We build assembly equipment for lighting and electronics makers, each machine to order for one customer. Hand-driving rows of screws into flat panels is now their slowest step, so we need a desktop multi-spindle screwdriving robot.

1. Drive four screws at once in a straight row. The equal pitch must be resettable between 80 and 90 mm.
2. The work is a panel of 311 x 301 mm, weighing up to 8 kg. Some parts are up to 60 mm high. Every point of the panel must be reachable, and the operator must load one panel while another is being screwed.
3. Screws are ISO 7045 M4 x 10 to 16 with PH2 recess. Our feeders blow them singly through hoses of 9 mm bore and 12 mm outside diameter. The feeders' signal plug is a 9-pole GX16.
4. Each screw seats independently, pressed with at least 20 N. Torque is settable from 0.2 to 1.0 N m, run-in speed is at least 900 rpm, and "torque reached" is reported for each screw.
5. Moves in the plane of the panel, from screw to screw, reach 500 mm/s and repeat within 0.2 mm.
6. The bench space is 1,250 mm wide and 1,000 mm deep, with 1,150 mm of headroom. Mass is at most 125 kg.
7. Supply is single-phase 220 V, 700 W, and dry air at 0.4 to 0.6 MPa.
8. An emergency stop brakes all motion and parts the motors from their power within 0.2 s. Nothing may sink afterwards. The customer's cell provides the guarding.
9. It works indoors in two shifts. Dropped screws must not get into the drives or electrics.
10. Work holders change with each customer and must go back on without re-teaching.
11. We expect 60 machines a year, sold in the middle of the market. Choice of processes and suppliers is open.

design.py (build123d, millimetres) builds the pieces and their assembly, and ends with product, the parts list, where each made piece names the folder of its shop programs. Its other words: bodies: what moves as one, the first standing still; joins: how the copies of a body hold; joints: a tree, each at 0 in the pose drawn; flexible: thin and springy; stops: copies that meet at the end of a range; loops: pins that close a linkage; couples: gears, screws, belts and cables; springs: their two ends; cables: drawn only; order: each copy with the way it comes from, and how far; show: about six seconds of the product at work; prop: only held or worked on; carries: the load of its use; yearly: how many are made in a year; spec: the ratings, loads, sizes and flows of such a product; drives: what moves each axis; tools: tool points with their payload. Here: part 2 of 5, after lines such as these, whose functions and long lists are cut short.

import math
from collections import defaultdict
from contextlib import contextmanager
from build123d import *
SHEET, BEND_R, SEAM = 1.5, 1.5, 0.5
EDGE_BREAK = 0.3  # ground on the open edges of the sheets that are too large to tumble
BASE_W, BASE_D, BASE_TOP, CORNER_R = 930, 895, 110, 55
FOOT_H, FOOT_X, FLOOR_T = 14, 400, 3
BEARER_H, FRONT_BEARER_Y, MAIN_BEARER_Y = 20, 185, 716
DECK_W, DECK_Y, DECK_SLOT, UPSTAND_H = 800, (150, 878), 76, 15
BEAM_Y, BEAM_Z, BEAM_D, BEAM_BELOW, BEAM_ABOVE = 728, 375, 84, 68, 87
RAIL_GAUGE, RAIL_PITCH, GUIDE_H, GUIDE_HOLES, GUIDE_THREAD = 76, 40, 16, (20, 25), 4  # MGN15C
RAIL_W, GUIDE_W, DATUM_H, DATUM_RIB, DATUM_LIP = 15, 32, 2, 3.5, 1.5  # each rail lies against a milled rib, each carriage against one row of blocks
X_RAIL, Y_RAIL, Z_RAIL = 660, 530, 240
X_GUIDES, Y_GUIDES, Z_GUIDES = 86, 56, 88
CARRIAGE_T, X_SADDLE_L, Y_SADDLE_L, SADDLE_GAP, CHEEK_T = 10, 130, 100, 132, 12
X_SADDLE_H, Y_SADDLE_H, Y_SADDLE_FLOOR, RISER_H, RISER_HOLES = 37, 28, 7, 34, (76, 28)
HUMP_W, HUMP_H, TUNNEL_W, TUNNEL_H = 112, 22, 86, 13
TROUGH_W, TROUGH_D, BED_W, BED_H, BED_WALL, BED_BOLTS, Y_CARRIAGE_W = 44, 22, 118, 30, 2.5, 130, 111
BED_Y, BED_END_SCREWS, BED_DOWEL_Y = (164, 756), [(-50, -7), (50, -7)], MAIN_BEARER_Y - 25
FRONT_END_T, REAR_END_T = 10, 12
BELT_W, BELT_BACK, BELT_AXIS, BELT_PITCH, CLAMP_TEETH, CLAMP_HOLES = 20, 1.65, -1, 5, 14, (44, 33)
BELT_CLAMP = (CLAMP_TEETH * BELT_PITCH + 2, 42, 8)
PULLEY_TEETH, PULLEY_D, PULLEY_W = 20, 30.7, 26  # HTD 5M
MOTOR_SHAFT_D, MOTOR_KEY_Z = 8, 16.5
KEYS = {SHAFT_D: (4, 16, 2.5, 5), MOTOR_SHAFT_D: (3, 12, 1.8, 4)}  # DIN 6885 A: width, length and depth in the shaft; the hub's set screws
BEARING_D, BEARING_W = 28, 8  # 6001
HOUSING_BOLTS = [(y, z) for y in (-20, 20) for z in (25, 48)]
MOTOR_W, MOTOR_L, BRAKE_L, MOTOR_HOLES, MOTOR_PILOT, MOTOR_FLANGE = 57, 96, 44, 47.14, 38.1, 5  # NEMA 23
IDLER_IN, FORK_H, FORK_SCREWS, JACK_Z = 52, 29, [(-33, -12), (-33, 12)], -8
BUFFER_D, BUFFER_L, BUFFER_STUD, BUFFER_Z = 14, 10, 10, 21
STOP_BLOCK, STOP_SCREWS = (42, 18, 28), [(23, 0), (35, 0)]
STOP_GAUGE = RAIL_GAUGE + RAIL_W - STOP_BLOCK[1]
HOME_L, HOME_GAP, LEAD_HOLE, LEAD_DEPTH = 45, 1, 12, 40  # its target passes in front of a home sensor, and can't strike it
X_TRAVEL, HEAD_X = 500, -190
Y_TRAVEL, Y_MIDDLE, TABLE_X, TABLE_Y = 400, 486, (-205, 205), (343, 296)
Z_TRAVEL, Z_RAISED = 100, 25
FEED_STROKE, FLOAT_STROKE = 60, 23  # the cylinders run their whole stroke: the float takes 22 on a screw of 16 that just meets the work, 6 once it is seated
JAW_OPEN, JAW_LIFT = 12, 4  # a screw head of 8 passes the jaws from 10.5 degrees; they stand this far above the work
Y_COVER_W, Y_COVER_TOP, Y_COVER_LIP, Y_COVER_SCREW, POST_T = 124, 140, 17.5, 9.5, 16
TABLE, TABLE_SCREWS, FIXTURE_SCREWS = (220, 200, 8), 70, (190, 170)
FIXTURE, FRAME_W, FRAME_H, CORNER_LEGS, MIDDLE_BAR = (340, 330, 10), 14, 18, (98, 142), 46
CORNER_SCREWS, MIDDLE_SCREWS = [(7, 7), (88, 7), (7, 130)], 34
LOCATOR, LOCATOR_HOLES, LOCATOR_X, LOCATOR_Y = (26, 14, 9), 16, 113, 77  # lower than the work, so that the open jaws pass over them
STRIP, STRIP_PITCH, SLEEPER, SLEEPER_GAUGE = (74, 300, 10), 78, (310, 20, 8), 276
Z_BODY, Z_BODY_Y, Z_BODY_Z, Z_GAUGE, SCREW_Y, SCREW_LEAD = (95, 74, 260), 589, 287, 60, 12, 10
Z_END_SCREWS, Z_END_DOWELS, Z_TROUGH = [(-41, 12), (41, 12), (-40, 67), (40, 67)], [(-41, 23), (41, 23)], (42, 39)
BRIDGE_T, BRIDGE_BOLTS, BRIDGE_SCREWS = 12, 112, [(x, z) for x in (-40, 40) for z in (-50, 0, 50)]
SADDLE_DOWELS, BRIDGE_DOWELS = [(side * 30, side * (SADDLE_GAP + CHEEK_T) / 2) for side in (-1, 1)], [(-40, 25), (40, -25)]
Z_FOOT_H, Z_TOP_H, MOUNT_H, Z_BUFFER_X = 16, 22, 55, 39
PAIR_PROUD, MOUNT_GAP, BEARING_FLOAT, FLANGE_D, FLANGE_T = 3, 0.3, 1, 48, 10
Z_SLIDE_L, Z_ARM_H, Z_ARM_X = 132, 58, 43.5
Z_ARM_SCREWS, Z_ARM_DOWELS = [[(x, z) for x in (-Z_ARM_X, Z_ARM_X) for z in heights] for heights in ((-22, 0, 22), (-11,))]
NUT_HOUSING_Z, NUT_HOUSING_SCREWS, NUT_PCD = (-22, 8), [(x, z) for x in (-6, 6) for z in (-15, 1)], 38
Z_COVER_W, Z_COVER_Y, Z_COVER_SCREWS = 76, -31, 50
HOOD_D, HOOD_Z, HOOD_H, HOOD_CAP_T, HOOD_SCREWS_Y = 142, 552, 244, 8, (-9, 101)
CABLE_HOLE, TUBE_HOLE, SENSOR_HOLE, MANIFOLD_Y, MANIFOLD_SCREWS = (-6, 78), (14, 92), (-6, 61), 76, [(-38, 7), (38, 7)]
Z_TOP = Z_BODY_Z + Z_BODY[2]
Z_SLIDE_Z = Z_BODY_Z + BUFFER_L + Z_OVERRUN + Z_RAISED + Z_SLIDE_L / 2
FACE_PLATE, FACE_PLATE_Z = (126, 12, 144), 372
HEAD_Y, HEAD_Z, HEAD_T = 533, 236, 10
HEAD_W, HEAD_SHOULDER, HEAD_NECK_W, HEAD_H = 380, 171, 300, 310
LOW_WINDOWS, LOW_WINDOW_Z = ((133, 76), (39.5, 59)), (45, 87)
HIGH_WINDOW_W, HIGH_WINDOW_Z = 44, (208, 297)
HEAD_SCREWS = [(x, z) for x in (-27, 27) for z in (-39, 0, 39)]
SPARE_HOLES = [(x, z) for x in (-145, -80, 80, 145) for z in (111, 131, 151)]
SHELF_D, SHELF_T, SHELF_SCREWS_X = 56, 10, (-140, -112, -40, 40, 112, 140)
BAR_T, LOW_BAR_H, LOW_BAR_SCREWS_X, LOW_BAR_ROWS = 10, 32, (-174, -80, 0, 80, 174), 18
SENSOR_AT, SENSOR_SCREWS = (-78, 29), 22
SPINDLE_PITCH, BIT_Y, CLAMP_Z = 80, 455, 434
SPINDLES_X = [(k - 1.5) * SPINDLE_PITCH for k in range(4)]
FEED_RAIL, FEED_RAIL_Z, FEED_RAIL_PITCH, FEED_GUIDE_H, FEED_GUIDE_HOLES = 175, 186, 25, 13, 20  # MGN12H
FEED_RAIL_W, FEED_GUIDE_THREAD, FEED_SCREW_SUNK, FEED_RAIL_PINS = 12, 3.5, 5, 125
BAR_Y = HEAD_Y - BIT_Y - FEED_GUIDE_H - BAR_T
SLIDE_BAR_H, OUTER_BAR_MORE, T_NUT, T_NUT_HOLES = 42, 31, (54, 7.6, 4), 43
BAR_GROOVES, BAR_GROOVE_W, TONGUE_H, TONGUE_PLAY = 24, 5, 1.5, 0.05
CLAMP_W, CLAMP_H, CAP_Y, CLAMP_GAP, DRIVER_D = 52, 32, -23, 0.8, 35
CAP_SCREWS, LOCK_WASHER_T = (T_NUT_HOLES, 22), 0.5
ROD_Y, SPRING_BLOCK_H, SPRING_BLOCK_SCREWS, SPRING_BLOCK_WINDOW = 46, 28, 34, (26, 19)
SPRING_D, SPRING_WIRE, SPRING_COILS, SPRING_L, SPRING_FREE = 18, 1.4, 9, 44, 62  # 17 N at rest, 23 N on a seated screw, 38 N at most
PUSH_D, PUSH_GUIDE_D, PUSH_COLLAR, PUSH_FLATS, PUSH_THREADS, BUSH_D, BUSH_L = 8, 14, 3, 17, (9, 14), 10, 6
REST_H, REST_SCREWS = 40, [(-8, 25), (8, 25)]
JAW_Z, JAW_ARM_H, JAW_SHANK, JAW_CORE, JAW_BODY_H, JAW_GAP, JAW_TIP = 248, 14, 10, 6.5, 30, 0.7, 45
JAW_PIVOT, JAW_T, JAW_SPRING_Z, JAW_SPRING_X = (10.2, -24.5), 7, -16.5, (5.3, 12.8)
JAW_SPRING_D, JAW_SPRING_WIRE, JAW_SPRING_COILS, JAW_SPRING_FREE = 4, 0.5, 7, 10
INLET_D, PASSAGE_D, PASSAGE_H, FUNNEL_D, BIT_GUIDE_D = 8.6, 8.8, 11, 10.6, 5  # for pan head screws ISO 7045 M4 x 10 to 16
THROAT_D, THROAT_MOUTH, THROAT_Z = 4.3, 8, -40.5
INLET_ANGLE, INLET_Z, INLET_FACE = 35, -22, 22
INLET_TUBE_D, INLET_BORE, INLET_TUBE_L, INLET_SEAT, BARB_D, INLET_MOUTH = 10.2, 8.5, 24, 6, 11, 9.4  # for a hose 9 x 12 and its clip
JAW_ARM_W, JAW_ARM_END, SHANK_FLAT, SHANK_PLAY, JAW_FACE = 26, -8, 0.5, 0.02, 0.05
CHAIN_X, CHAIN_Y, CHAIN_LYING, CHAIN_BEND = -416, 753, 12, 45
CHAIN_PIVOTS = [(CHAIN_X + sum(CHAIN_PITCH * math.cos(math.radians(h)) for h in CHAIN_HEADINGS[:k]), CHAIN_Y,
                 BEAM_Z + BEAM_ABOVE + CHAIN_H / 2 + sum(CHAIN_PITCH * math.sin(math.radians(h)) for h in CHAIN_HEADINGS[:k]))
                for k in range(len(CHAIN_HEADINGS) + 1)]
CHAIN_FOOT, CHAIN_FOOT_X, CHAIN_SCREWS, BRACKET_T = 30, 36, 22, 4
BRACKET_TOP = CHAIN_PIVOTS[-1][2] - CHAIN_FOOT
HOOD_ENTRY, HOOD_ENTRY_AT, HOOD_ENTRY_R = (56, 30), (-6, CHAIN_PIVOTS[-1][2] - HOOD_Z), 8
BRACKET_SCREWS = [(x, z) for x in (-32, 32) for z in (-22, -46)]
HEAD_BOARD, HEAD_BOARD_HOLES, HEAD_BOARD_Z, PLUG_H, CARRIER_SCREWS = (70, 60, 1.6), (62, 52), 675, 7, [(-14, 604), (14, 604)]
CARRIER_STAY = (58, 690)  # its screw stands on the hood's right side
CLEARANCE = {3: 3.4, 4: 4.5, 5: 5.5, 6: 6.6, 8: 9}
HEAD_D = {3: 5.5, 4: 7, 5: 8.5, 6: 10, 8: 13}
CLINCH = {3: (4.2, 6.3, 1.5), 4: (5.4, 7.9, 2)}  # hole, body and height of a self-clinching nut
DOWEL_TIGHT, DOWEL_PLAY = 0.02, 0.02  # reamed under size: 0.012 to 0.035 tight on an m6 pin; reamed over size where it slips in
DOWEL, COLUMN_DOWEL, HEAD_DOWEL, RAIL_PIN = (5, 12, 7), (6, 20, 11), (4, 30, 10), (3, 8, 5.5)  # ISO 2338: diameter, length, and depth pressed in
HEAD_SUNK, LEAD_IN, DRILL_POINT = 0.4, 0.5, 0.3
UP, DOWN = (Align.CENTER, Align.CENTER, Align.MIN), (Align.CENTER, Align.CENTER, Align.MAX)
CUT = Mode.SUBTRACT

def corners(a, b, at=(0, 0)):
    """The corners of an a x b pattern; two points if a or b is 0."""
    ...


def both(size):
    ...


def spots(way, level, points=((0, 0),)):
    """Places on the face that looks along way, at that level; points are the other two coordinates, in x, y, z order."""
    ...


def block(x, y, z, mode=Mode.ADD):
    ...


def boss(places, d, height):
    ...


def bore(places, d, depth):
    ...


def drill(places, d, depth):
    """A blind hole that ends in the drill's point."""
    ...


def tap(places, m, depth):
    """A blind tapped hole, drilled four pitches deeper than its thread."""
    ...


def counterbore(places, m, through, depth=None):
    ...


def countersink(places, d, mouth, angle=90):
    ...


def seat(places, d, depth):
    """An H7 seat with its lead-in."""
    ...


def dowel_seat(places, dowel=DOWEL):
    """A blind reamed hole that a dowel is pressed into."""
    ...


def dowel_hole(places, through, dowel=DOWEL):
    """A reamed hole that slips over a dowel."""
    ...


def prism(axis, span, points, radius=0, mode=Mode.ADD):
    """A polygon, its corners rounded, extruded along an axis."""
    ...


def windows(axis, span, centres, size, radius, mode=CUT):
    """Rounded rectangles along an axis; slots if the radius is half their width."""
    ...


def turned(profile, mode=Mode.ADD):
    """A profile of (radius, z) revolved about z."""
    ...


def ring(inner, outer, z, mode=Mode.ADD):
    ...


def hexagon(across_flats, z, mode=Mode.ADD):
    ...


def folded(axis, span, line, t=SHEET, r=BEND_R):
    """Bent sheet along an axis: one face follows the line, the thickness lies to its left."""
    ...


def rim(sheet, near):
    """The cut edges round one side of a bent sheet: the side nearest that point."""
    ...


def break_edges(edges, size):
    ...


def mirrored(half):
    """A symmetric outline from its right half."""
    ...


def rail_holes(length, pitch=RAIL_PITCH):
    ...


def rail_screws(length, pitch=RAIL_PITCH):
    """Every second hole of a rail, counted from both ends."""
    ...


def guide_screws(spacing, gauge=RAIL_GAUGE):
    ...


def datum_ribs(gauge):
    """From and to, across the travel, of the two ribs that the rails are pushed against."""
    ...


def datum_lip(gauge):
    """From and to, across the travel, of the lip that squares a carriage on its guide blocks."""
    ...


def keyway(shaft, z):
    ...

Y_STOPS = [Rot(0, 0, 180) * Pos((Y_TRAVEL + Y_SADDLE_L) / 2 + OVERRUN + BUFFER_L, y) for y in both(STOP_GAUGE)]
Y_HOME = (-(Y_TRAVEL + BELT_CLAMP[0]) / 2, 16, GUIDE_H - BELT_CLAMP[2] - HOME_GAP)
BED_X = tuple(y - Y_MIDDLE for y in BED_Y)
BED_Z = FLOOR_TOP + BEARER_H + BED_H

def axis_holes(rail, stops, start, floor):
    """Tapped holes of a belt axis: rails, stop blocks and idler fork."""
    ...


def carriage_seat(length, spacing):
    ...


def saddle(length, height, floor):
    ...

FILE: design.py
def make_belt_clamp():
    """Its grooves take seven teeth of each belt end."""
    length, _, height = BELT_CLAMP
    with BuildPart() as clamp:
        Box(*BELT_CLAMP, align=DOWN)
        block(both(length), both(BELT_W + 0.6), (-BELT_BACK, 0), CUT)
        windows("Z", (-BELT_BACK - 2.1, 0), [(x, 0) for x in rail_holes(length, BELT_PITCH)], (3.2, BELT_W + 3.6), 1.6)
        bore(spots("+Z", 0, corners(*CLAMP_HOLES)), 4, height)
    return clamp.part


def make_stop_block():
    length, width, height = STOP_BLOCK
    with BuildPart() as stop:
        block((0, length), both(width), (0, height))
        counterbore(spots("+Z", height, STOP_SCREWS), 5, height)
        tap(spots("-X", 0, [(0, BUFFER_Z)]), 6, BUFFER_STUD + 2)
    return stop.part


# ---------------------------------------------------------------- Y units and fixtures
def make_y_bed():
    """Extrusion with rail seats and belt trough; its walls carry the deck"""
    t, w, inside, top, foot = TROUGH_W / 2, BED_W / 2, BED_W / 2 - BED_WALL, BASE_TOP - BED_Z, BED_BOLTS / 2 + 6
    with BuildPart() as bed:
        prism("X", BED_X, mirrored([(foot, -BED_H), (foot, 5 - BED_H), (w, 5 - BED_H), (w, top), (inside, top), (inside, 0), (t, 0), (t, -TROUGH_D)]), 1)
        for side in (-1, 1):
            prism("X", BED_X, [(side * y, z) for y, z in ((26, -6), (44, -6), (44, -14), (inside, -14), (inside, -26), (26, -26))], 1, CUT)
        for y in datum_ribs(RAIL_GAUGE):
            block(BED_X, y, (0, DATUM_H))
        axis_holes(Y_RAIL, Y_STOPS, BED_X[0], BED_H - TROUGH_D)
        bore(spots("-Z", -BED_H, [Y_HOME[:2]]), 8, BED_H - TROUGH_D)  # M8 x 1
        dowel_hole(spots("-Z", -BED_H, corners(0, BED_BOLTS, (BED_DOWEL_Y - Y_MIDDLE, 0))), 5)
        bore(spots("+Z", 5 - BED_H, [p for y in (FRONT_BEARER_Y, MAIN_BEARER_Y) for p in corners(0, BED_BOLTS, (y - Y_MIDDLE, 0))]), CLEARANCE[5], 5)
        for way, x in zip(("-X", "+X"), BED_X):
            tap(spots(way, x, BED_END_SCREWS), 5, 12)
    return bed.part


def cover_tee(thickness, stem):
    """A T whose head carries the Y cover and is notched for the decks' edges; z from the rail seats."""
    head, top, lip = Y_COVER_W / 2 - SHEET, Y_COVER_TOP - SHEET - BED_Z, Y_COVER_TOP - Y_COVER_LIP - BED_Z
    neck, notch = DECK_SLOT / 2 - SEAM, BASE_TOP + UPSTAND_H + 2.5 - BED_Z
    prism("X", (0, thickness), mirrored([*stem, (neck, notch), (neck + 5, notch), (neck + 5, lip), (head, lip), (head, top)]), 2.2)
    for way, y in (("-Y", -head), ("+Y", head)):
        tap(spots(way, y, [(thickness / 2, Y_COVER_TOP - Y_COVER_SCREW - BED_Z)]), 3, 8)


def make_y_front_end():
    with BuildPart() as end:
        cover_tee(FRONT_END_T, [(BED_W / 2, -BED_H), (BED_W / 2, 2), (DECK_SLOT / 2 - SEAM, 2)])
        bore(spots("-X", 0, [*BED_END_SCREWS, (0, JACK_Z)]), CLEARANCE[5], FRONT_END_T)
    return end.part


def make_y_cover_post():
    with BuildPart() as post:
        cover_tee(POST_T, [(DECK_SLOT / 2 - SEAM, BASE_TOP - BED_Z)])
        tap(spots("-Z", BASE_TOP - BED_Z, corners(0, 50, (POST_T - 10, 0))), 4, 10)
    return post.part


def make_y_rear_end():
    """Carries the drive and the rear buffers"""
    outside = ("+X", REAR_END_T)
    with BuildPart() as end:
        block((0, REAR_END_T), both(BED_W), (1 - BED_H, 28))
        windows("X", (0, REAR_END_T), [(0, BELT_AXIS)], (28, 42), 5)
        counterbore(spots(*outside, BED_END_SCREWS), 5, REAR_END_T)
        bore(spots(*outside, [(-z, BELT_AXIS + y) for y, z in HOUSING_BOLTS]), 5, REAR_END_T)
        bore(spots(*outside, corners(STOP_GAUGE, 0, (0, BUFFER_Z))), 6, REAR_END_T)
    return end.part


def make_y_carriage():
    with BuildPart() as carriage:
        block(both(Y_SADDLE_L), both(Y_CARRIAGE_W), (0, CARRIAGE_T))
        carriage_seat(Y_SADDLE_L, Y_GUIDES)
        bore(spots("+Z", CARRIAGE_T, corners(*RISER_HOLES)), 5, CARRIAGE_T)
        dowel_hole(spots("+Z", CARRIAGE_T, corners(RISER_HOLES[0], 0)), CARRIAGE_T)
    return carriage.part


def make_riser():
    """Reaches up through the slot in the deck"""
    with BuildPart() as riser:
        block(both(20), both(44), (0, RISER_H))
        bore(spots("+Z", RISER_H, corners(0, RISER_HOLES[1])), CLEARANCE[5], RISER_H)
        bore(spots("+Z", RISER_H), DOWEL[0] - DOWEL_TIGHT, RISER_H)
    return riser.part


def make_y_saddle():
    """Reaches over the decks' raised edges and under the Y cover's lips."""
    with BuildPart() as piece:
        saddle(Y_SADDLE_L, Y_SADDLE_H, Y_SADDLE_FLOOR)
        block(both(Y_SADDLE_L), both(HUMP_W), (0, HUMP_H))
        block(both(Y_SADDLE_L), both(TUNNEL_W), (0, TUNNEL_H), CUT)
        counterbore(spots("+Z", HUMP_H, corners(*RISER_HOLES)), 5, HUMP_H)
        dowel_hole(spots("+Z", HUMP_H, corners(RISER_HOLES[0], 0)), HUMP_H)
        tap(spots("+Z", Y_SADDLE_H, corners(TABLE_SCREWS, SADDLE_GAP + CHEEK_T)), 4, 10)
        dowel_seat(spots("+Z", Y_SADDLE_H, corners(0, SADDLE_GAP + CHEEK_T)))
    return piece.part


def make_y_cover(edge_break=EDGE_BREAK):
    x, length = Y_COVER_W / 2, BASE_D - BED_Y[0] + FRONT_END_T
    with BuildPart() as cover:
        folded("Y", (0, length), [(x, -Y_COVER_LIP), (x, 0), (-x, 0), (-x, -Y_COVER_LIP)])
        bore(spots("+X", x, [(y, -Y_COVER_SCREW) for y in (FRONT_END_T / 2, length - POST_T / 2)]), CLEARANCE[3], Y_COVER_W)
        break_edges(rim(cover, (0, length / 2, 0)), edge_break)
    return cover.part


def make_table():
    w, d, t = TABLE
    with BuildPart() as table:
        windows("Z", (0, t), [(0, 0)], (w, d), 3, Mode.ADD)
        windows("Z", (0, t), [(0, 0)], (100, 130), 12)
        counterbore(spots("+Z", t, corners(SADDLE_GAP + CHEEK_T, TABLE_SCREWS)), 4, t)
        dowel_hole(spots("+Z", t, corners(SADDLE_GAP + CHEEK_T, 0)), t)
        bore(spots("+Z", t, corners(*FIXTURE_SCREWS)), 5, t)
        bore(spots("+Z", t, corners(FIXTURE_SCREWS[0], 0)), 6 - DOWEL_TIGHT, t)
    return table.part


# One corner piece serves all four corners: two of them lie upside down.
FRAME_CORNERS = [Pos(0, 0, FRAME_H / 2) * turn * Pos(-FIXTURE[0] / 2, -FIXTURE[1] / 2, -FRAME_H / 2)
                 for turn in (Rot(0, 0, 0), Rot(0, 180, 0), Rot(0, 0, 180), Rot(180, 0, 0))]
FRAME_SCREWS = ([p for x, y in CORNER_SCREWS for p in corners(FIXTURE[0] - 2 * x, FIXTURE[1] - 2 * y)]
                + corners(MIDDLE_SCREWS, FIXTURE[1] - FRAME_W))
STRIPS_X = [(k - 1.5) * STRIP_PITCH for k in range(4)]
STRIP_SCREWS = [(x, y) for x in STRIPS_X for y in both(SLEEPER_GAUGE)]


def make_fixture_plate():
    w, d, t = FIXTURE
    with BuildPart() as plate:
        block(both(w), both(d), (-t, 0))
        windows("Z", (-t, 0), corners(w, 0), (50, d - 2 * CORNER_LEGS[1]), 7)  # finger notches
        windows("Z", (-t, 0), [(0, 0)], (150, 210), 12)
        counterbore(spots("+Z", 0, corners(*FIXTURE_SCREWS)), 5, t)
        counterbore(spots("-Z", -t, FRAME_SCREWS), 4, t)
        bore(spots("+Z", 0, STRIP_SCREWS), 3, t)
        bore(spots("+Z", 0, corners(FIXTURE_SCREWS[0], 0)), 6.05, t)  # slips over the table's dowels
    return plate.part


def make_frame_corner():
    (a, b), w = CORNER_LEGS, FRAME_W
    locators = corners(LOCATOR_HOLES, 0, (FIXTURE[0] / 2 - LOCATOR_X, w / 2)) + corners(0, LOCATOR_HOLES, (w / 2, FIXTURE[1] / 2 - LOCATOR_Y))
    with BuildPart() as corner:
        prism("Z", (0, FRAME_H), [(0, 0), (a, 0), (a, w), (w, w), (w, b), (0, b)])
        fillet(corner.edges().filter_by(Axis.Z).sort_by_distance((w, w, 0))[0], 3.5)
        bore(spots("+Z", FRAME_H, CORNER_SCREWS), 4, FRAME_H)
        bore(spots("+Z", FRAME_H, locators), 3, FRAME_H)
    return corner.part


def make_frame_bar():
    with BuildPart() as bar:
        block(both(MIDDLE_BAR), both(FRAME_W), (0, FRAME_H))
        bore(spots("+Z", FRAME_H, corners(MIDDLE_SCREWS, 0)), 4, FRAME_H)
        bore(spots("+Z", FRAME_H, corners(LOCATOR_HOLES, 0)), 3, FRAME_H)
    return bar.part


def make_locating_block():
    """The same block serves on all sides; on two of them it takes a ball plunger."""
    with BuildPart() as locator:
        Box(*LOCATOR, align=UP)
        counterbore(spots("+Z", LOCATOR[2], corners(LOCATOR_HOLES, 0)), 3, LOCATOR[2])
        bore(spots("+Y", LOCATOR[1] / 2, [(0, LOCATOR[2] / 2)]), 6, LOCATOR[1])
    return locator.part


def make_sleeper():
    with BuildPart() as sleeper:
        Box(*SLEEPER, align=UP)
        bore(spots("+Z", SLEEPER[2], [(x, 0) for x in STRIPS_X]), CLEARANCE[3], SLEEPER[2])
    return sleeper.part


def make_ribbed_strip():
    _, length, h = STRIP
    grooves = [side * (6 + 8 * k) for side in (-1, 1) for k in range(4)]
    with BuildPart() as strip:
        Box(*STRIP, align=UP)
        windows("Y", both(length), [(x, h) for x in grooves], (2.6, 5), 0.6)
        windows("Y", both(length), [(x, 0) for x in grooves], (4, 6), 0.6)
        bore(spots("+Z", h, corners(0, SLEEPER_GAUGE)), CLEARANCE[3], h)
        countersink(spots("+Z", h, corners(0, SLEEPER_GAUGE)), CLEARANCE[3], 6.72)  # ISO 10642
    return strip.part


# ---------------------------------------------------------------- Z unit
Z_GUIDE_SCREWS = [(x, z) for z, x in guide_screws(Z_GUIDES, Z_GAUGE)]
NUT_SCREWS = corners(NUT_PCD / math.sqrt(2), NUT_PCD / math.sqrt(2))
Z_BUFFERS = corners(2 * Z_BUFFER_X, 0, (0, -BUFFER_Z))
HOOD_BACK = Z_COVER_Y + HOOD_D
HOOD_SCREWS_Z = (Z_TOP + Z_TOP_H / 2, HOOD_Z + HOOD_H - HOOD_CAP_T / 2)
Z_HOME = (SCREW_Y + FLANGE_D / 2 + HOME_GAP, Z_SLIDE_Z + NUT_HOUSING_Z[1] + FLANGE_T + Z_TRAVEL - Z_RAISED)  # it sees the rim of the ball nut's flange
CARRIER_Y = SCREW_Y + MOTOR_W / 2


def make_z_body():
    """Extrusion with two rail seats and a trough for the ball screw."""
    w, d, h = Z_BODY
    with BuildPart() as body:
        prism("Z", (0, h), mirrored([(Z_TROUGH[0] / 2, Z_TROUGH[1]), (Z_TROUGH[0] / 2, 0), (w / 2, 0), (w / 2, d)]), 1)
        windows("Z", (0, h), [(0, 56.5)], (42, 27), 2)
        for side in (-1, 1):
            prism("Z", (0, h), [(side * x, y) for x, y in ((25, 6), (35, 6), (35, 29), (44, 29), (44, 58), (34, 58), (34, 70), (25, 70))], 1, CUT)
        for x in datum_ribs(Z_GAUGE):
            block(x, (-DATUM_H, 0), (0, h))
        bore(spots("-Y", Z_TROUGH[1], [(0, Z_HOME[1] - Z_BODY_Z)]), 9, 5)
        bore(spots("+Y", d, [(0, Z_HOME[1] - Z_BODY_Z)]), 8, 5)  # M8 x 1
        bore(spots("-Y", 0, [(x, h / 2 + z) for x in both(Z_GAUGE) for z in rail_screws(Z_RAIL)]), 3, 6)
        tap(spots("+Y", d, [(x, BEAM_Z + z - Z_BODY_Z) for x, z in BRIDGE_SCREWS]), 5, 10.6)
        tap(spots("-Z", 0, Z_END_SCREWS) + spots("+Z", h, Z_END_SCREWS), 5, 12)
        dowel_seat(spots("-Z", 0, Z_END_DOWELS) + spots("+Z", h, Z_END_DOWELS) + spots("+Y", d, [(x, BEAM_Z + z - Z_BODY_Z) for x, z in BRIDGE_DOWELS]))
    return body.part


def make_z_foot():
    """Lower end of the Z unit, with the ball screw's floating bearing."""
    w, d, _ = Z_BODY
    with BuildPart() as foot:
        block(both(w), (Z_COVER_Y + SHEET, d), (-Z_FOOT_H, 0))
        bore(spots("+Z", 0, [(0, SCREW_Y)]), 22, Z_FOOT_H)
        seat(spots("+Z", 0, [(0, SCREW_Y)]), 26, BEARING_W + BEARING_FLOAT)  # 6000
        counterbore(spots("-Z", -Z_FOOT_H, Z_END_SCREWS), 5, Z_FOOT_H)
        dowel_hole(spots("+Z", 0, Z_END_DOWELS), Z_FOOT_H)
        bore(spots("+Z", 0, Z_BUFFERS), 6, Z_FOOT_H)
        tap(spots("-Y", Z_COVER_Y + SHEET, corners(Z_COVER_SCREWS, 0, (0, -Z_FOOT_H / 2))), 3, 8)
    return foot.part


def hood_former(height):
    """A plate that fills the hood, tapped for its sides and its front."""
    w, front, back = Z_BODY[0], Z_COVER_Y + 2 * SHEET, HOOD_BACK - SHEET
    windows("Z", (0, height), [(0, (front + back) / 2)], (w, back - front), 2, Mode.ADD)
    tap(spots("-Y", front, corners(Z_COVER_SCREWS, 0, (0, height / 2))), 3, 8)
    for way, x in zip(("-X", "+X"), both(w)):
        tap(spots(way, x, [(y, height / 2) for y in HOOD_SCREWS_Y]), 3, 8)


def make_z_top():
    """Carries the ball screw's bearing pair, the motor, the valves and the hood"""
    top = ("+Z", Z_TOP_H)
    with BuildPart() as piece:
        hood_former(Z_TOP_H)
        bore(spots(*top, [(0, SCREW_Y)]), BEARING_D - 4, Z_TOP_H)
        seat(spots(*top, [(0, SCREW_Y)]), BEARING_D, 2 * BEARING_W - PAIR_PROUD)
        counterbore(spots(*top, Z_END_SCREWS), 5, Z_TOP_H)
        dowel_hole(spots(*top, Z_END_DOWELS), Z_TOP_H)
        tap(spots("-Z", 0, Z_BUFFERS), 6, BUFFER_STUD + 2)
        windows("Z", (0, Z_TOP_H), [(0, HOOD_BACK)], (14, 24), 7)  # way for the home sensor's lead and its plug
        tap(spots(*top, corners(MOTOR_HOLES, MOTOR_HOLES, (0, SCREW_Y)) + [(x, MANIFOLD_Y + y) for x, y in MANIFOLD_SCREWS]), 4, 12)
    return piece.part


def make_z_motor_mount():
    """Sits on the upper bearing's outer ring, which centres it, and clamps the pair in its seat"""
    with BuildPart() as mount:
        windows("Z", (MOUNT_GAP, MOUNT_H), [(0, 0)], (MOTOR_W, MOTOR_W), 4, Mode.ADD)
        bore(spots("+Z", MOUNT_H), BEARING_D - 4, MOUNT_H)
        seat(spots("+Z", MOUNT_H), MOTOR_PILOT + 0.1, MOUNT_H - 10)
        seat(spots("-Z", MOUNT_GAP), BEARING_D, PAIR_PROUD - MOUNT_GAP)
        bore(spots("+Z", MOUNT_H, corners(MOTOR_HOLES, MOTOR_HOLES)), CLEARANCE[5], MOUNT_H)
        bore(spots("+X", MOTOR_W / 2, [(0, 22), (0, 38)]), 9, MOTOR_W / 2)  # a key reaches the coupling
        tap(spots("+Y", MOTOR_W / 2, [(x, z - Z_TOP - Z_TOP_H) for x, z in CARRIER_SCREWS]), 3, 8)
    return mount.part


def make_board_carrier():
    """Holds the head board behind the Z motor, and stays the hood's right side"""
    side, (stay_y, _) = Z_BODY[0] / 2, CARRIER_STAY
    with BuildPart() as carrier:
        folded("Z", (CARRIER_SCREWS[0][1] - 10, HEAD_BOARD_Z + HEAD_BOARD[1] / 2 + 4), [(-HEAD_BOARD[0] / 2 - 4, CARRIER_Y), (side, CARRIER_Y), (side, stay_y + 8)])
        bore(spots("-Y", CARRIER_Y, CARRIER_SCREWS), CLEARANCE[3], SHEET)
        bore(spots("-Y", CARRIER_Y, corners(*HEAD_BOARD_HOLES, (0, HEAD_BOARD_Z))) + spots("+X", side, [CARRIER_STAY]), CLINCH[3][0], SHEET)
    return carrier.part


def make_z_slide():
    """Origin on the guide blocks; its two arms pass beside the front cover."""
    w, arm = Z_BODY[0], HEAD_Y + HEAD_T + FACE_PLATE[1] - Z_BODY_Y + GUIDE_H
    with BuildPart() as slide:
        block(both(w), (-CARRIAGE_T, 0), both(Z_SLIDE_L))
        for side in (-1, 1):
            block((side * (Z_COVER_W / 2 + SHEET), side * w / 2), (arm, 0), both(Z_ARM_H))
        block(datum_lip(Z_GAUGE), (0, DATUM_H), both(Z_SLIDE_L))
        counterbore(spots("-Y", -CARRIAGE_T, Z_GUIDE_SCREWS), 3, CARRIAGE_T)
        counterbore(spots("-Y", -CARRIAGE_T, NUT_HOUSING_SCREWS), 4, CARRIAGE_T)
        tap(spots("-Y", arm, Z_ARM_SCREWS), 4, 10)
        dowel_seat(spots("-Y", arm, Z_ARM_DOWELS), HEAD_DOWEL)
    return slide.part


def make_nut_housing():
    front, top = -SCREW_Y - GUIDE_H, NUT_HOUSING_Z[1]
    with BuildPart() as housing:
        block(both(40), (front, 20), NUT_HOUSING_Z)
        seat(spots("+Z", top), 28.1, top - NUT_HOUSING_Z[0])  # SFU1610 nut
        tap(spots("+Z", top, NUT_SCREWS), 5, 12)
        tap(spots("-Y", front, NUT_HOUSING_SCREWS), 4, 8)
    return housing.part


def make_face_plate():
    w, t, h = FACE_PLATE
    with BuildPart() as plate:
        block(both(w), (0, t), both(h))
        counterbore(spots("-Y", 0, [(x, Z_SLIDE_Z + z - FACE_PLATE_Z) for x, z in Z_ARM_SCREWS]), 4, t)
        dowel_hole(spots("-Y", 0, [(x, Z_SLIDE_Z + z - FACE_PLATE_Z) for x, z in Z_ARM_DOWELS]), t, HEAD_DOWEL)
        bore(spots("-Y", 0, HEAD_SCREWS), 5, t)
    return plate.part


def make_z_cover(edge_break=EDGE_BREAK):
    bottom = Z_BODY_Z - Z_FOOT_H
    with BuildPart() as cover:
        block(both(Z_COVER_W), (0, SHEET), (0, HOOD_Z + HOOD_H - HOOD_CAP_T - bottom))
        break_edges(cover.edges().group_by(Axis.Y)[0], edge_break)
        for z in (Z_FOOT_H / 2, HOOD_SCREWS_Z[0] - bottom):
            bore(spots("-Y", 0, corners(Z_COVER_SCREWS, 0, (0, z))), CLEARANCE[3], SHEET)
    return cover.part


def make_hood_front(edge_break=EDGE_BREAK):
    """Black sheet that closes the slots beside the Z cover above the slide's travel."""
    with BuildPart() as front:
        block(both(Z_BODY[0] - 2 * SEAM), (0, SHEET), (0, HOOD_Z + HOOD_H - Z_TOP))
        break_edges(front.edges().group_by(Axis.Y)[0], edge_break)
        for z in HOOD_SCREWS_Z:
            bore(spots("-Y", 0, corners(Z_COVER_SCREWS, 0, (0, z - Z_TOP))), CLEARANCE[3], SHEET)
    return front.part


def hood_half(half, side, edge_break):
    """The hood is too deep for one U: two angles are welded down its back"""
    x = side * (Z_BODY[0] / 2 + SHEET)
    folded("Z", (0, HOOD_H), [(x, Z_COVER_Y), (x, HOOD_BACK), (0, HOOD_BACK)][::side])
    outside = [e for e in rim(half, (x, 0, HOOD_H / 2)) if abs(e.center().X) > SEAM]
    break_edges([*outside, half.edges().sort_by_distance((0, Z_COVER_Y, HOOD_H / 2))[0]], edge_break)
    bore(spots("+X" if side > 0 else "-X", x, [(y, z - HOOD_Z) for y in HOOD_SCREWS_Y for z in HOOD_SCREWS_Z]), CLEARANCE[3], SHEET)
    windows("Y", (HOOD_BACK - SHEET, HOOD_BACK), [HOOD_ENTRY_AT], HOOD_ENTRY, HOOD_ENTRY_R)
    bore(spots("+Y", HOOD_BACK, [(a, BRACKET_TOP + z - HOOD_Z) for a, z in BRACKET_SCREWS if a * side > 0]), 5.4, SHEET)  # M4 clinch nuts


def make_left_hood_half(edge_break=EDGE_BREAK):
    with BuildPart() as half:
        hood_half(half, -1, edge_break)
    return half.part


def make_right_hood_half(edge_break=EDGE_BREAK):
    with BuildPart() as half:
        hood_half(half, 1, edge_break)
        windows("X", (Z_BODY[0] / 2, Z_BODY[0] / 2 + SHEET), [(24, 62)], (40, 66), 4)
        break_edges(half.edges(Select.LAST).group_by(Axis.X)[-1], edge_break)
        bore(spots("-X", Z_BODY[0] / 2, [(CARRIER_STAY[0], CARRIER_STAY[1] - HOOD_Z)]), CLEARANCE[3], SHEET)
    return half.part


def make_hood_cap():
    with BuildPart() as cap:
        hood_former(HOOD_CAP_T)
        windows("Z", (0, HOOD_CAP_T), [((CABLE_HOLE[0] + TUBE_HOLE[0]) / 2, CABLE_HOLE[1] + 1)], (46, 52), 12)
    return cap.part


CHAIN_FOOT_SCREWS = corners(0, CHAIN_SCREWS, (CHAIN_PIVOTS[-1][0] - CHAIN_FOOT_X - HEAD_X, CHAIN_Y - Z_BODY_Y - HOOD_BACK))


def make_chain_bracket():
    with BuildPart() as bracket:
        folded("X", (-45, 145), [(82, 0), (0, 0), (0, -56)], BRACKET_T, BRACKET_T)
        block((45, 145), (0, 24), (-56, 0), CUT)
        bore(spots("+Y", BRACKET_T, BRACKET_SCREWS), CLEARANCE[4], BRACKET_T)
        bore(spots("+Z", 0, CHAIN_FOOT_SCREWS), 4, BRACKET_T)
    return bracket.part


# ---------------------------------------------------------------- head
FEED_PINS = [(x + (FEED_RAIL_W + RAIL_PIN[0]) / 2, FEED_RAIL_Z + z) for x in SPINDLES_X for z in both(FEED_RAIL_PINS)]  # each feed rail lies against two


def make_head_plate():
    front, y = ("-Y", 0), (0, HEAD_T)
    with BuildPart() as plate:
        prism("Y", y, mirrored([(HEAD_W / 2, 0), (HEAD_W / 2, HEAD_SHOULDER), (HEAD_NECK_W / 2, HEAD_SHOULDER), (HEAD_NECK_W / 2, HEAD_H)]))
        fillet(plate.edges().filter_by(Axis.Y).group_by(Axis.Z)[1], 5.5)
        for x, width in LOW_WINDOWS:
            windows("Y", y, corners(2 * x, 0, (0, sum(LOW_WINDOW_Z) / 2)), (width, LOW_WINDOW_Z[1] - LOW_WINDOW_Z[0]), 6)
        windows("Y", y, [(k * SPINDLE_PITCH, sum(HIGH_WINDOW_Z) / 2) for k in (-1, 0, 1)], (HIGH_WINDOW_W, HIGH_WINDOW_Z[1] - HIGH_WINDOW_Z[0]), 6)
        counterbore(spots(*front, [(x, FACE_PLATE_Z - HEAD_Z + z) for x, z in HEAD_SCREWS] + SPARE_HOLES), 5, HEAD_T)
        bore(spots(*front, [(x, FEED_RAIL_Z + z) for x in SPINDLES_X for z in rail_screws(FEED_RAIL, FEED_RAIL_PITCH)]), 3, HEAD_T)
        bore(spots(*front, [(x, LOW_BAR_H / 2) for x in LOW_BAR_SCREWS_X] + corners(SENSOR_SCREWS, 0, SENSOR_AT)), 4, HEAD_T)
        tap(spots("+Z", HEAD_H, [(x, HEAD_T / 2) for x in SHELF_SCREWS_X]), 4, 12)
        dowel_hole(spots(*front, [(x, Z_SLIDE_Z - HEAD_Z + z) for x, z in Z_ARM_DOWELS]), HEAD_T, HEAD_DOWEL)
        dowel_seat(spots(*front, FEED_PINS), RAIL_PIN)
    return plate.part


def make_cylinder_shelf():
    with BuildPart() as shelf:
        block(both(HEAD_NECK_W), (HEAD_T - SHELF_D, HEAD_T), (0, SHELF_T))
        counterbore(spots("+Z", SHELF_T, [(x, HEAD_T / 2) for x in SHELF_SCREWS_X]), 4, SHELF_T)
        bore(spots("+Z", SHELF_T, [(x, BIT_Y + ROD_Y - HEAD_Y) for x in SPINDLES_X]), 16.5, SHELF_T)  # ISO 6432 nose, with play to line the rod up
    return shelf.part


def pitch_slots(centres, length):
    """Slots with a channel behind them for a nut strip: they set the spindles' pitch."""
    windows("Y", (0, BAR_T), centres, (length - 6, CLEARANCE[4]), CLEARANCE[4] / 2)
    windows("Y", (BAR_T - T_NUT[2] - 0.5, BAR_T), centres, (length, T_NUT[1] + 0.4), 3.2)


def make_lower_bar():
    with BuildPart() as bar:
        block(both(HEAD_W), (0, BAR_T), both(LOW_BAR_H))
        pitch_slots(corners(SPINDLE_PITCH, LOW_BAR_ROWS), 74)
        pitch_slots(corners(3 * SPINDLE_PITCH + 28, LOW_BAR_ROWS), 74 + 28)
        counterbore(spots("-Y", 0, [(x, 0) for x in LOW_BAR_SCREWS_X]), 4, BAR_T)
    return bar.part


def slide_bar(more):
    """One section of the upper bar: it rides on a guide block and carries one driver."""
    half = SPINDLE_PITCH / 2 - SEAM
    block((-half, half + more), (0, BAR_T), both(SLIDE_BAR_H))
    pitch_slots([(more / 2, 0)], 74 + more)
    for z in both(BAR_GROOVES):
        block((-half, half + more), (0, TONGUE_H + 0.2), (z - BAR_GROOVE_W / 2, z + BAR_GROOVE_W / 2), CUT)
    counterbore(spots("-Y", 0, corners(FEED_GUIDE_HOLES, FEED_GUIDE_HOLES)), 3, BAR_T, FEED_SCREW_SUNK)
    tap(spots("+Z", SLIDE_BAR_H / 2, corners(SPRING_BLOCK_SCREWS, 0, (0, BAR_T / 2))), 4, 11)


def make_inner_slide_bar():
    with BuildPart() as bar:
        slide_bar(0)
    return bar.part


def make_outer_slide_bar():
    """Tapped on both edges, so that it serves on the left and on the right."""
    with BuildPart() as bar:
        slide_bar(OUTER_BAR_MORE)
        tap(spots("-Z", -SLIDE_BAR_H / 2, corners(SPRING_BLOCK_SCREWS, 0, (0, BAR_T / 2))), 4, 11)
    return bar.part


def make_nut_strip():
    with BuildPart() as strip:
        windows("Z", (-T_NUT[2], 0), [(0, 0)], T_NUT[:2], 3.5, Mode.ADD)
        bore(spots("+Z", 0, corners(T_NUT_HOLES, 0)), 4, T_NUT[2])
    return strip.part


def make_driver_clamp():
    """Its tongue runs in the slide bar's lower groove, and keeps the driver upright at every pitch."""
    with BuildPart() as clamp:
        block(both(CLAMP_W), (0, BAR_Y), both(CLAMP_H))
        block(both(CLAMP_W), (BAR_Y, BAR_Y + TONGUE_H), [z - BAR_GROOVES / 2 for z in both(BAR_GROOVE_W - TONGUE_PLAY)])
        bore(spots("+Z", CLAMP_H / 2), DRIVER_D, CLAMP_H)
        windows("Z", both(CLAMP_H), [(0, BAR_Y)], (34, 38), 8.5)  # lightens the slide
        bore(spots("-Y", 0, corners(T_NUT_HOLES, 0)), CLEARANCE[4], BAR_Y)
        drill(spots("+Y", BAR_Y, corners(T_NUT_HOLES, 0)), 5.2, 32)
        tap(spots("-Y", 0, corners(*CAP_SCREWS)), 3, 11)
        tap(spots("-Z", -CLAMP_H / 2, REST_SCREWS), 4, 11)
    return clamp.part

def make_clamp_cap():
    with BuildPart() as cap:
        block(both(CLAMP_W), (CAP_Y, -CLAMP_GAP), both(CLAMP_H))
        bore(spots("+Z", CLAMP_H / 2), DRIVER_D, CLAMP_H)
        counterbore(spots("-Y", CAP_Y, corners(*CAP_SCREWS)), 3, -CAP_Y)
        block(both(CLAMP_W), (-5.5, 0), both(9), CUT)  # clears the heads of the pitch screws
        bore(spots("-Y", CAP_Y, corners(T_NUT_HOLES, 0)), 6.5, -CAP_Y)  # a key reaches them
    return cap.part


def make_nose_rest():
    """Its ledge lies under the driver's collar and sets the driver's height."""
    with BuildPart() as rest:
        prism("X", both(30), [(20, 0), (20, 5 - REST_H), (8, 5 - REST_H), (8, -REST_H), (30, -REST_H), (30, 0)])
        bore(spots("-Z", -REST_H), 30, 5)
        counterbore(spots("-Z", -REST_H, REST_SCREWS), 4, REST_H)
    return rest.part


def make_spring_block():
    """The push rod's end floats in its window, and stays above the driver clamp wherever that is set."""
    y = (ROD_Y - 14, BAR_Y + BAR_T)
    with BuildPart() as piece:
        block(both(44), y, (0, SPRING_BLOCK_H))
        windows("Y", y, [(0, SPRING_BLOCK_H - BUSH_L - SPRING_BLOCK_WINDOW[1] / 2)], SPRING_BLOCK_WINDOW, 4.5)
        seat(spots("+Z", SPRING_BLOCK_H, [(0, ROD_Y)]), BUSH_D, BUSH_L)
        bore(spots("-Z", 0, [(0, ROD_Y)]), 13, SPRING_BLOCK_H / 2)
        counterbore(spots("+Z", SPRING_BLOCK_H, corners(SPRING_BLOCK_SCREWS, 0, (0, BAR_Y + BAR_T / 2))), 4, SPRING_BLOCK_H)
    return piece.part


PUSH_L = BUSH_L + SPRING_L + PUSH_COLLAR
PUSH_PROFILE = [(PUSH_D / 2 - 0.55, 0), (PUSH_D / 2 - 0.05, LEAD_IN), (PUSH_D / 2 - 0.05, BUSH_L + FLOAT_STROKE),
                (PUSH_GUIDE_D / 2, BUSH_L + FLOAT_STROKE), (PUSH_GUIDE_D / 2, PUSH_L - PUSH_COLLAR),
                (SPRING_D / 2 + 0.5, PUSH_L - PUSH_COLLAR), (SPRING_D / 2 + 0.5, PUSH_L)]


def make_push_rod():
    """Screwed on the piston rod: its collar presses the spring, its shoulder ends the float."""
    with BuildPart() as rod:
        turned([(0, 0), *PUSH_PROFILE, (0, PUSH_L)])
        tap(spots("-Z", 0), 4, PUSH_THREADS[0])
        tap(spots("+Z", PUSH_L), 6, PUSH_THREADS[1])
        for side in (-1, 1):
            block((side * PUSH_FLATS / 2, side * SPRING_D), both(SPRING_D), (PUSH_L - PUSH_COLLAR, PUSH_L), CUT)  # for a spanner
    return rod.part


def make_feed_spring():
    with BuildPart() as spring:
        ring(SPRING_D - 2 * SPRING_WIRE, SPRING_D, (0, SPRING_L))
    return spring.part


JAW_FOOT_Y = (HEAD_Y - BAR_T - BIT_Y - 6.5, HEAD_Y - BAR_T - BIT_Y)
JAW_FOOT_SCREWS = corners(T_NUT_HOLES, LOW_BAR_ROWS, (0, HEAD_Z + LOW_BAR_H / 2 - JAW_Z))


def make_jaw_bracket():
    """Its tongue runs in the lower bar's upper slot; a set screw holds the jaw body and clocks it by its flat."""
    middle, (front, back) = HEAD_Z + LOW_BAR_H / 2 - JAW_Z, JAW_FOOT_Y
    with BuildPart() as bracket:
        block(both(CLAMP_W), JAW_FOOT_Y, (middle - 15, middle + 15))
        block(both(JAW_ARM_W), (JAW_ARM_END, front), (0, JAW_ARM_H))
        fillet(bracket.edges().filter_by(Axis.Z).sort_by_distance((0, front, JAW_ARM_H / 2))[:2], 3.5)
        windows("Y", (back, back + TONGUE_H), [(0, middle + LOW_BAR_ROWS / 2)], (34, CLEARANCE[4] - TONGUE_PLAY), 1, Mode.ADD)
        seat(spots("-Z", 0), JAW_SHANK, JAW_ARM_H)
        windows("Z", (0, JAW_ARM_H), [(0, 33)], (12, 38), 6)
        bore(spots("+X", JAW_ARM_W / 2, [(0, JAW_ARM_H / 2)]), 4, JAW_ARM_W / 2)
        bore(spots("+Y", back, JAW_FOOT_SCREWS), CLEARANCE[4], back - front)
    return bracket.part


INLET = Pos(0, 0, INLET_Z) * Rot(INLET_ANGLE, 0, 0)


def make_jaw_body(grinding_stock=0):
    """Guides the bit; a screw is blown in through the slanted bore, is turned upright by the passage's far wall, and drops between the jaws."""
    root, lip = [(INLET * Pos(0, -JAW_CORE, s)).position for s in (0, INLET_FACE)]
    shoulder = lip.Y - lip.Z / math.tan(math.radians(INLET_ANGLE))
    ear, flat = JAW_PIVOT[0] + 3.3, JAW_SHANK / 2 - SHANK_FLAT
    with BuildPart() as body:
        prism("X", both(2 * JAW_CORE), [(root.Y, root.Z), (lip.Y, lip.Z), (shoulder, 0), (7, 0), (7, root.Z)])
        block(both(2 * ear), both(14), (-JAW_BODY_H, JAW_PIVOT[1] + 4.5))
        for side in (-1, 1):
            block((side * JAW_CORE, side * ear), both(JAW_T + 0.4), (-JAW_BODY_H, 0), CUT)
        boss(spots("+Z", 0), JAW_SHANK - SHANK_PLAY + 2 * grinding_stock, JAW_ARM_H)
        block((flat, JAW_SHANK), both(JAW_SHANK), [JAW_ARM_H / 2 + z for z in both(6.4)], CUT)
        seat(spots("+Z", JAW_ARM_H), BIT_GUIDE_D, JAW_ARM_H + JAW_BODY_H)
        drill(spots("-Z", -JAW_BODY_H), PASSAGE_D, PASSAGE_H)
        drill([INLET * Pos(0, 0, INLET_FACE)], INLET_D, INLET_FACE + 1)
        drill([INLET * Pos(0, 0, INLET_FACE)], INLET_TUBE_D + 0.1, INLET_SEAT)
        bore(spots("+Y", 7, corners(2 * JAW_PIVOT[0], 0, (0, JAW_PIVOT[1]))), 2, 14)
        for way, x in zip(("-X", "+X"), both(2 * JAW_CORE)):
            bore(spots(way, x, [(0, JAW_SPRING_Z)]), JAW_SPRING_D + 0.4, JAW_CORE - JAW_SPRING_X[0])
    return body.part


JAW_TOP = -JAW_BODY_H - JAW_GAP
POCKET_DEPTH = JAW_TOP - THROAT_Z - DRILL_POINT * (PASSAGE_D - THROAT_MOUTH)


def make_jaw(grinding_stock=0):
    """Its heel stops it shut and its tail stops it open; its funnel is wider than the passage above, so that a screw meets no edge."""
    (px, pz), top, back, swing = JAW_PIVOT, -12, 14.5, math.radians(JAW_OPEN)
    tail = px - (px - JAW_CORE - (top - pz) * math.sin(swing)) / math.cos(swing)
    with BuildPart() as jaw:
        prism("Y", both(12), [(JAW_FACE - grinding_stock, JAW_TOP), (JAW_FACE - grinding_stock, -JAW_TIP), (4, -JAW_TIP), (12, JAW_TOP)])
        prism("Y", both(JAW_T), [(JAW_CORE, JAW_TOP), (12, JAW_TOP), (back, pz), (back, top), (tail, top), (JAW_CORE + 0.6, pz), (JAW_CORE, pz - 3.5)])
        windows("Y", both(12), [(JAW_CORE - 1.6, JAW_TOP + 0.6)], (3.2, 4.4), 1.6)  # corner relief under the heel
        bore(spots("+Z", JAW_TOP), THROAT_D, JAW_TIP)
        drill(spots("+Z", JAW_TOP), PASSAGE_D, POCKET_DEPTH)
        countersink(spots("+Z", THROAT_Z), THROAT_D, THROAT_MOUTH)
        countersink(spots("+Z", JAW_TOP), PASSAGE_D - 1, FUNNEL_D, 60)
        bore(spots("+Y", JAW_T / 2, [JAW_PIVOT]), 2.2, JAW_T)
        bore(spots("-X", JAW_CORE, [(0, JAW_SPRING_Z)]), JAW_SPRING_D + 0.4, JAW_SPRING_X[1] - JAW_CORE)
    return jaw.part


def make_jaw_spring():
    with BuildPart() as spring:
        ring(JAW_SPRING_D - 2 * JAW_SPRING_WIRE, JAW_SPRING_D, (0, JAW_SPRING_X[1] - JAW_SPRING_X[0]))
    return spring.part


# Diameter, and distance from the free end
BARBS = [(INLET_TUBE_D, 0), (BARB_D, 3), (INLET_TUBE_D, 3.5), (INLET_TUBE_D, 9), (BARB_D, 12), (INLET_TUBE_D, 12.5), (INLET_TUBE_D, INLET_TUBE_L)]


def make_inlet_tube():
    """Spigot for the feeder's hose, whose clip lies between the two barbs; its mouth is wider than the hose's bore."""
    with BuildPart() as tube:
        turned([(0, 0), (0, INLET_TUBE_L), *[(d / 2, INLET_TUBE_L - z) for d, z in BARBS]])
        bore(spots("+Z", INLET_TUBE_L), INLET_BORE, INLET_TUBE_L)
        countersink(spots("+Z", INLET_TUBE_L), INLET_BORE, INLET_MOUTH, 60)
    return tube.part


def make_sensor_holder():
    with BuildPart() as holder:
        block(both(34), (0, 28), both(14))
        bore(spots("+Z", 7, [(0, 16)]), 12, 14)  # M12 x 1
        counterbore(spots("+Y", 28, corners(SENSOR_SCREWS, 0)), 4, 28)
    return holder.part


# ---------------------------------------------------------------- standard parts
def shank(m, length):
    return [(0, -length), (0.38 * m, -length), (m / 2, 0.12 * m - length)]


def make_cap_screw(m, length):
    r = HEAD_D[m] / 2
    with BuildPart() as screw:
        turned([*shank(m, length), (m / 2, 0), (r, 0), (r, 0.9 * m), (0.9 * r, m), (0, m)])
        hexagon(0.8 * m, (0.45 * m, m), CUT)
    return screw.part


def make_button_screw(m, length):
    with BuildPart() as screw:
        turned([*shank(m, length), (m / 2, 0), (0.95 * m, 0), (0.95 * m, 0.08 * m), (0.86 * m, 0.22 * m), (0.4 * m, 0.55 * m), (0, 0.55 * m)])
        hexagon(0.62 * m, (0.15 * m, m), CUT)
    return screw.part


def make_countersunk_screw(m, length):
    with BuildPart() as screw:
        turned([*shank(m, length), (m / 2, -0.62 * m), (1.12 * m, 0), (0, 0)])
        hexagon(0.65 * m, (-0.44 * m, 0), CUT)
    return screw.part


def make_set_screw(m, length):
    with BuildPart() as screw:
        turned([*shank(m, length), (m / 2, 0), (0, 0)])
        hexagon(m / 2, (-m / 2, 0), CUT)
    return screw.part


def make_nut(m, across_flats, height):
    with BuildPart() as nut:
        hexagon(across_flats, (0, height))
        bore(spots("+Z", height), m, height)
    return nut.part


def make_ring(inner, outer, height):
    """A washer, standoff or bearing ring."""
    with BuildPart() as piece:
        ring(inner, outer, (0, height))
    return piece.part


def make_pin(d, length):
    with BuildPart() as pin:
        Cylinder(d / 2, length, align=UP)
        chamfer(pin.edges().filter_by(GeomType.CIRCLE), d / 10)
    return pin.part


def make_key(shaft):
    width, length, *_ = KEYS[shaft]
    with BuildPart() as key:
        windows("Y", (0, width), [(0, 0)], (width, length), width / 2, Mode.ADD)
    return key.part


def make_clinch_nut(m):
    hole, body, height = CLINCH[m]
    with BuildPart() as nut:
        turned([(m / 2, -0.9), (hole / 2, -0.9), (hole / 2, 0), (body / 2, 0), (body / 2, height), (m / 2, height)])
    return nut.part


def make_foot():
    with BuildPart() as foot:
        turned([(0, 0), (18, 0), (22, FOOT_H), (4, FOOT_H), (4, FOOT_H + 18), (0, FOOT_H + 18)])
    return foot.part


# ---------------------------------------------------------------- bought guides and drives
def make_rail(length, width=RAIL_W, height=10, pitch=RAIL_PITCH):
    with BuildPart() as rail:
        Box(length, width, height, align=UP)
        for y in both(width):
            block(both(length), (y - 1, y + 1), (height - 4, height - 2), CUT)
        holes = spots("+Z", height, [(x, 0) for x in rail_holes(length, pitch)])
        bore(holes, 3.5, height)
        bore(holes, 6, 4.5)
    return rail.part


def make_guide_block(size=(42, GUIDE_W, GUIDE_H), rail=(RAIL_W, 10), holes=GUIDE_HOLES, thread=GUIDE_THREAD):
    (length, width, height), y, top, play = size, rail[0] / 2, rail[1], 0.04
    with BuildPart() as guide:
        block(both(length), both(width), (height / 4, height))
        prism("X", both(length), mirrored([(y + play, 0), (y + play, top - 4 + play), (y - 1 + play, top - 4 + play), (y - 1 + play, top - 2 - play),
                                           (y + play, top - 2 - play), (y + play, top + 0.3)]), mode=CUT)
        bore(spots("+Z", height, corners(*holes)), 3, thread)
    return guide.part


def toothed(teeth, d, width, groove, hole):
    """A flanged timing pulley about z."""
    r, z = d / 2, width / 2
    turned([(hole / 2, -z), (r + 2.5, -z), (r + 2.5, 2 - z), (r, 2 - z), (r, z - 2), (r + 2.5, z - 2), (r + 2.5, z), (hole / 2, z)])
    with PolarLocations(r - groove / 6, teeth, start_angle=180 / teeth):
        Cylinder(groove / 2, width - 4, mode=CUT)


def make_pulley(teeth, d, width, groove, hole):
    """Keyed, with one set screw on the key and one on the shaft."""
    key, _, depth, m = KEYS[hole]
    with BuildPart() as pulley:
        toothed(teeth, d, width, groove, hole)
        block(both(key), (0, hole / 2 - depth + key + 0.2), both(width), CUT)
        bore(spots("+Y", d / 2) + spots("+X", d / 2), m, d / 2)
    return pulley.part


def make_idler():
    with BuildPart() as idler:
        toothed(PULLEY_TEETH, PULLEY_D, PULLEY_W, 3, 12.6)
    return idler.part


def make_belt(d1, d2, centres, width, back):
    """The back of a timing belt round two pulleys; its teeth lie in their grooves"""
    lean = math.asin((d1 - d2) / 2 / centres)
    with BuildPart() as belt:
        with BuildSketch():
            for more, mode in ((back, Mode.ADD), (0, CUT)):
                r1, r2 = d1 / 2 + more, d2 / 2 + more
                (ax, ay), (bx, by) = [(x + r * math.sin(lean), r * math.cos(lean)) for x, r in ((0, r1), (centres, r2))]
                with BuildLine():
                    ThreePointArc((ax, ay), (-r1, 0), (ax, -ay))
                    Line((ax, -ay), (bx, -by))
                    ThreePointArc((bx, -by), (centres + r2, 0), (bx, by))
                    Line((bx, by), (ax, ay))
                make_face(mode=mode)
        extrude(amount=width / 2, both=True)
    return belt.part


def make_motor(length=MOTOR_L):
    """NEMA 23 stator with encoder cap and socket; its flange is at z = 0."""
    with BuildPart() as motor:
        windows("Z", (-length, 0), [(0, 0)], (MOTOR_W, MOTOR_W), 4, Mode.ADD)
        windows("Z", (-length, -MOTOR_FLANGE), corners(MOTOR_W, MOTOR_W), (20, 20), 4)
        for z in (-14, -64, 20 - length):
            ring(MOTOR_W - 2, 2 * MOTOR_W, (z - 0.5, z + 0.5), CUT)
        boss(spots("+Z", 0), MOTOR_PILOT, 1.6)
        block(both(20), both(14), (-length - 8, -length))
        bore(spots("+Z", 0, corners(MOTOR_HOLES, MOTOR_HOLES)), 4.6, MOTOR_FLANGE)
        bore(spots("+Z", 1.6), 8.1, 76)
        bore(spots("+Z", -16), 35, 46)
    return motor.part


def make_rotor():
    with BuildPart() as rotor:
        turned([(0, -74.3), (4, -74.3), (4, -61.9), (17.2, -61.9), (17.2, -16.1), (4, -16.1), (4, 23.5), (3.5, 24), (0, 24)])
        keyway(MOTOR_SHAFT_D, MOTOR_KEY_Z)
    return rotor.part


def make_buffer():
    r = BUFFER_D / 2
    with BuildPart() as buffer:
        turned([(0, -BUFFER_STUD), (3, -BUFFER_STUD), (3, 0), (r, 0), (r, BUFFER_L - 2), (r - 2, BUFFER_L), (0, BUFFER_L)])
    return buffer.part


def make_ball_plunger():
    """Drawn with its ball pushed right in, as when the work is laid in."""
    with BuildPart() as plunger:
        turned([(0, -14), (3, -14), (3, 0), (1.7, 0), (1.7, -0.6), (0.9, -0.2), (0, 0)])
        block(both(1), both(7), (-14, -13), CUT)  # for a screwdriver
    return plunger.part


def make_home_sensor():
    """Its face is at z = 0."""
    with BuildPart() as sensor:
        Cylinder(4, HOME_L, align=DOWN)
        chamfer(sensor.edges().filter_by(GeomType.CIRCLE), LEAD_IN)
    return sensor.part


def make_work_sensor():
    with BuildPart() as sensor:
        turned([(0, -53), (5, -53), (6, -44), (13, -34), (14, -22), (14, 0), (6, 0), (6, 19), (0, 19)])
    return sensor.part


SCREW_SHOULDER = Z_BODY[2] + Z_TOP_H + PAIR_PROUD - 2 * BEARING_W


def make_ball_screw():
    top = SCREW_SHOULDER
    with BuildPart() as screw:
        turned([(0, -9), (4.5, -9), (5, -8.5), (5, 0), (7, 0), (7, 3), (8, 3), (8, top - 8), (7.5, top - 8), (7.5, top), (6, top),
                (6, top + 25), (5, top + 25), (5, top + 39.5), (4.5, top + 40), (0, top + 40)])
    return screw.part


def make_ball_nut():
    with BuildPart() as nut:
        turned([(8.05, -33), (14, -33), (14, 0), (FLANGE_D / 2, 0), (FLANGE_D / 2, FLANGE_T), (8.05, FLANGE_T)])
        block(both(40), both(50), (-33, FLANGE_T), Mode.INTERSECT)
        bore(spots("+Z", FLANGE_T, NUT_SCREWS), CLEARANCE[5], FLANGE_T)
    return nut.part


def make_bearing_nut():
    with BuildPart() as nut:
        hexagon(19, (2, 8))
        boss(spots("+Z", 0), 16.5, 2)
        bore(spots("+Z", 8), 12, 8)
    return nut.part


def make_coupling():
    with BuildPart() as coupling:
        turned([(5, 0), (12.5, 0), (12.5, 30), (4, 30), (4, 15), (5, 15)])
        for z in (11, 14.5, 18):
            ring(18, 26, (z, z + 1), CUT)
    return coupling.part


# ---------------------------------------------------------------- bought drivers and pneumatics
def make_driver_shell():
    with BuildPart() as shell:
        with BuildSketch(Plane.XZ):
            with BuildLine():
                Polyline((0, 165), (0, -42), (DRIVER_D / 2, -42), (DRIVER_D / 2, 45))
                Spline((DRIVER_D / 2, 45), (18.2, 75), (20.6, 96), (21, 110), tangents=((0, 1), (0, 1)))
                Line((21, 110), (21, 156))
                TangentArc((21, 156), (15, 163), tangent=(0, 1))
                Polyline((15, 163), (12, 165), (0, 165))
            make_face()
        revolve(axis=Axis.Z)
        turned([(0, 164), (10, 164), (8.5, 176), (0, 176)])  # cable socket
        prism("Y", both(2.5), mirrored([(14, 160), (12, 173)]))
        prism("X", both(3), [(-17, 158), (-16, 178), (-12, 182), (-8, 178), (-6, 158)])  # hanger
        bore(spots("+X", 1.5, [(-12.5, 175)]), 3, 3)
        prism("X", both(20), [(-10, 62), (-15, 62), (-22, 76), (-22, 112), (-18, 122), (-10, 122)])  # cheeks of the lever
        block(both(13), (-25, -16), (45, 126), CUT)
        bore(spots("-Y", -26, [(0, 83)]), 19, 6)
        block((18, 22), both(14), (110, 156), CUT)  # seat of the switches
        for r, z in ((DRIVER_D / 2, (-42, 45)), (21, (126, 156))):  # seam of the two halves
            for side in (-1, 1):
                block(both(0.6), (side * (r - 0.4), side * (r + 1)), z, CUT)
        for d, z in (*[(DRIVER_D, 21 + 5 * k) for k in range(4)], (42, 152)):  # grip rings, and the cap's seam
            ring(d - 0.6, d + 1, (z, z + 0.8), CUT)
        bore([Rot(0, 0, turn) * at for turn, z in ((-35, -30), (-15, -25)) for at in spots("+X", DRIVER_D / 2, [(0, z)])], 2, 2)  # pins of the gear case
        bore(spots("-Z", -42), 26, 120)  # room of the motor and its gears
    return shell.part


def make_driver_lever():
    with BuildPart() as lever:
        prism("X", both(13), [(-16, 45), (-25, 45), (-27, 70), (-27, 96), (-23, 126), (-16, 126)])
        boss(spots("-Y", -20, [(0, 83)]), 19, 8)
        bore(spots("-Y", -28, [(0, 83)]), 10, 1)
    return lever.part
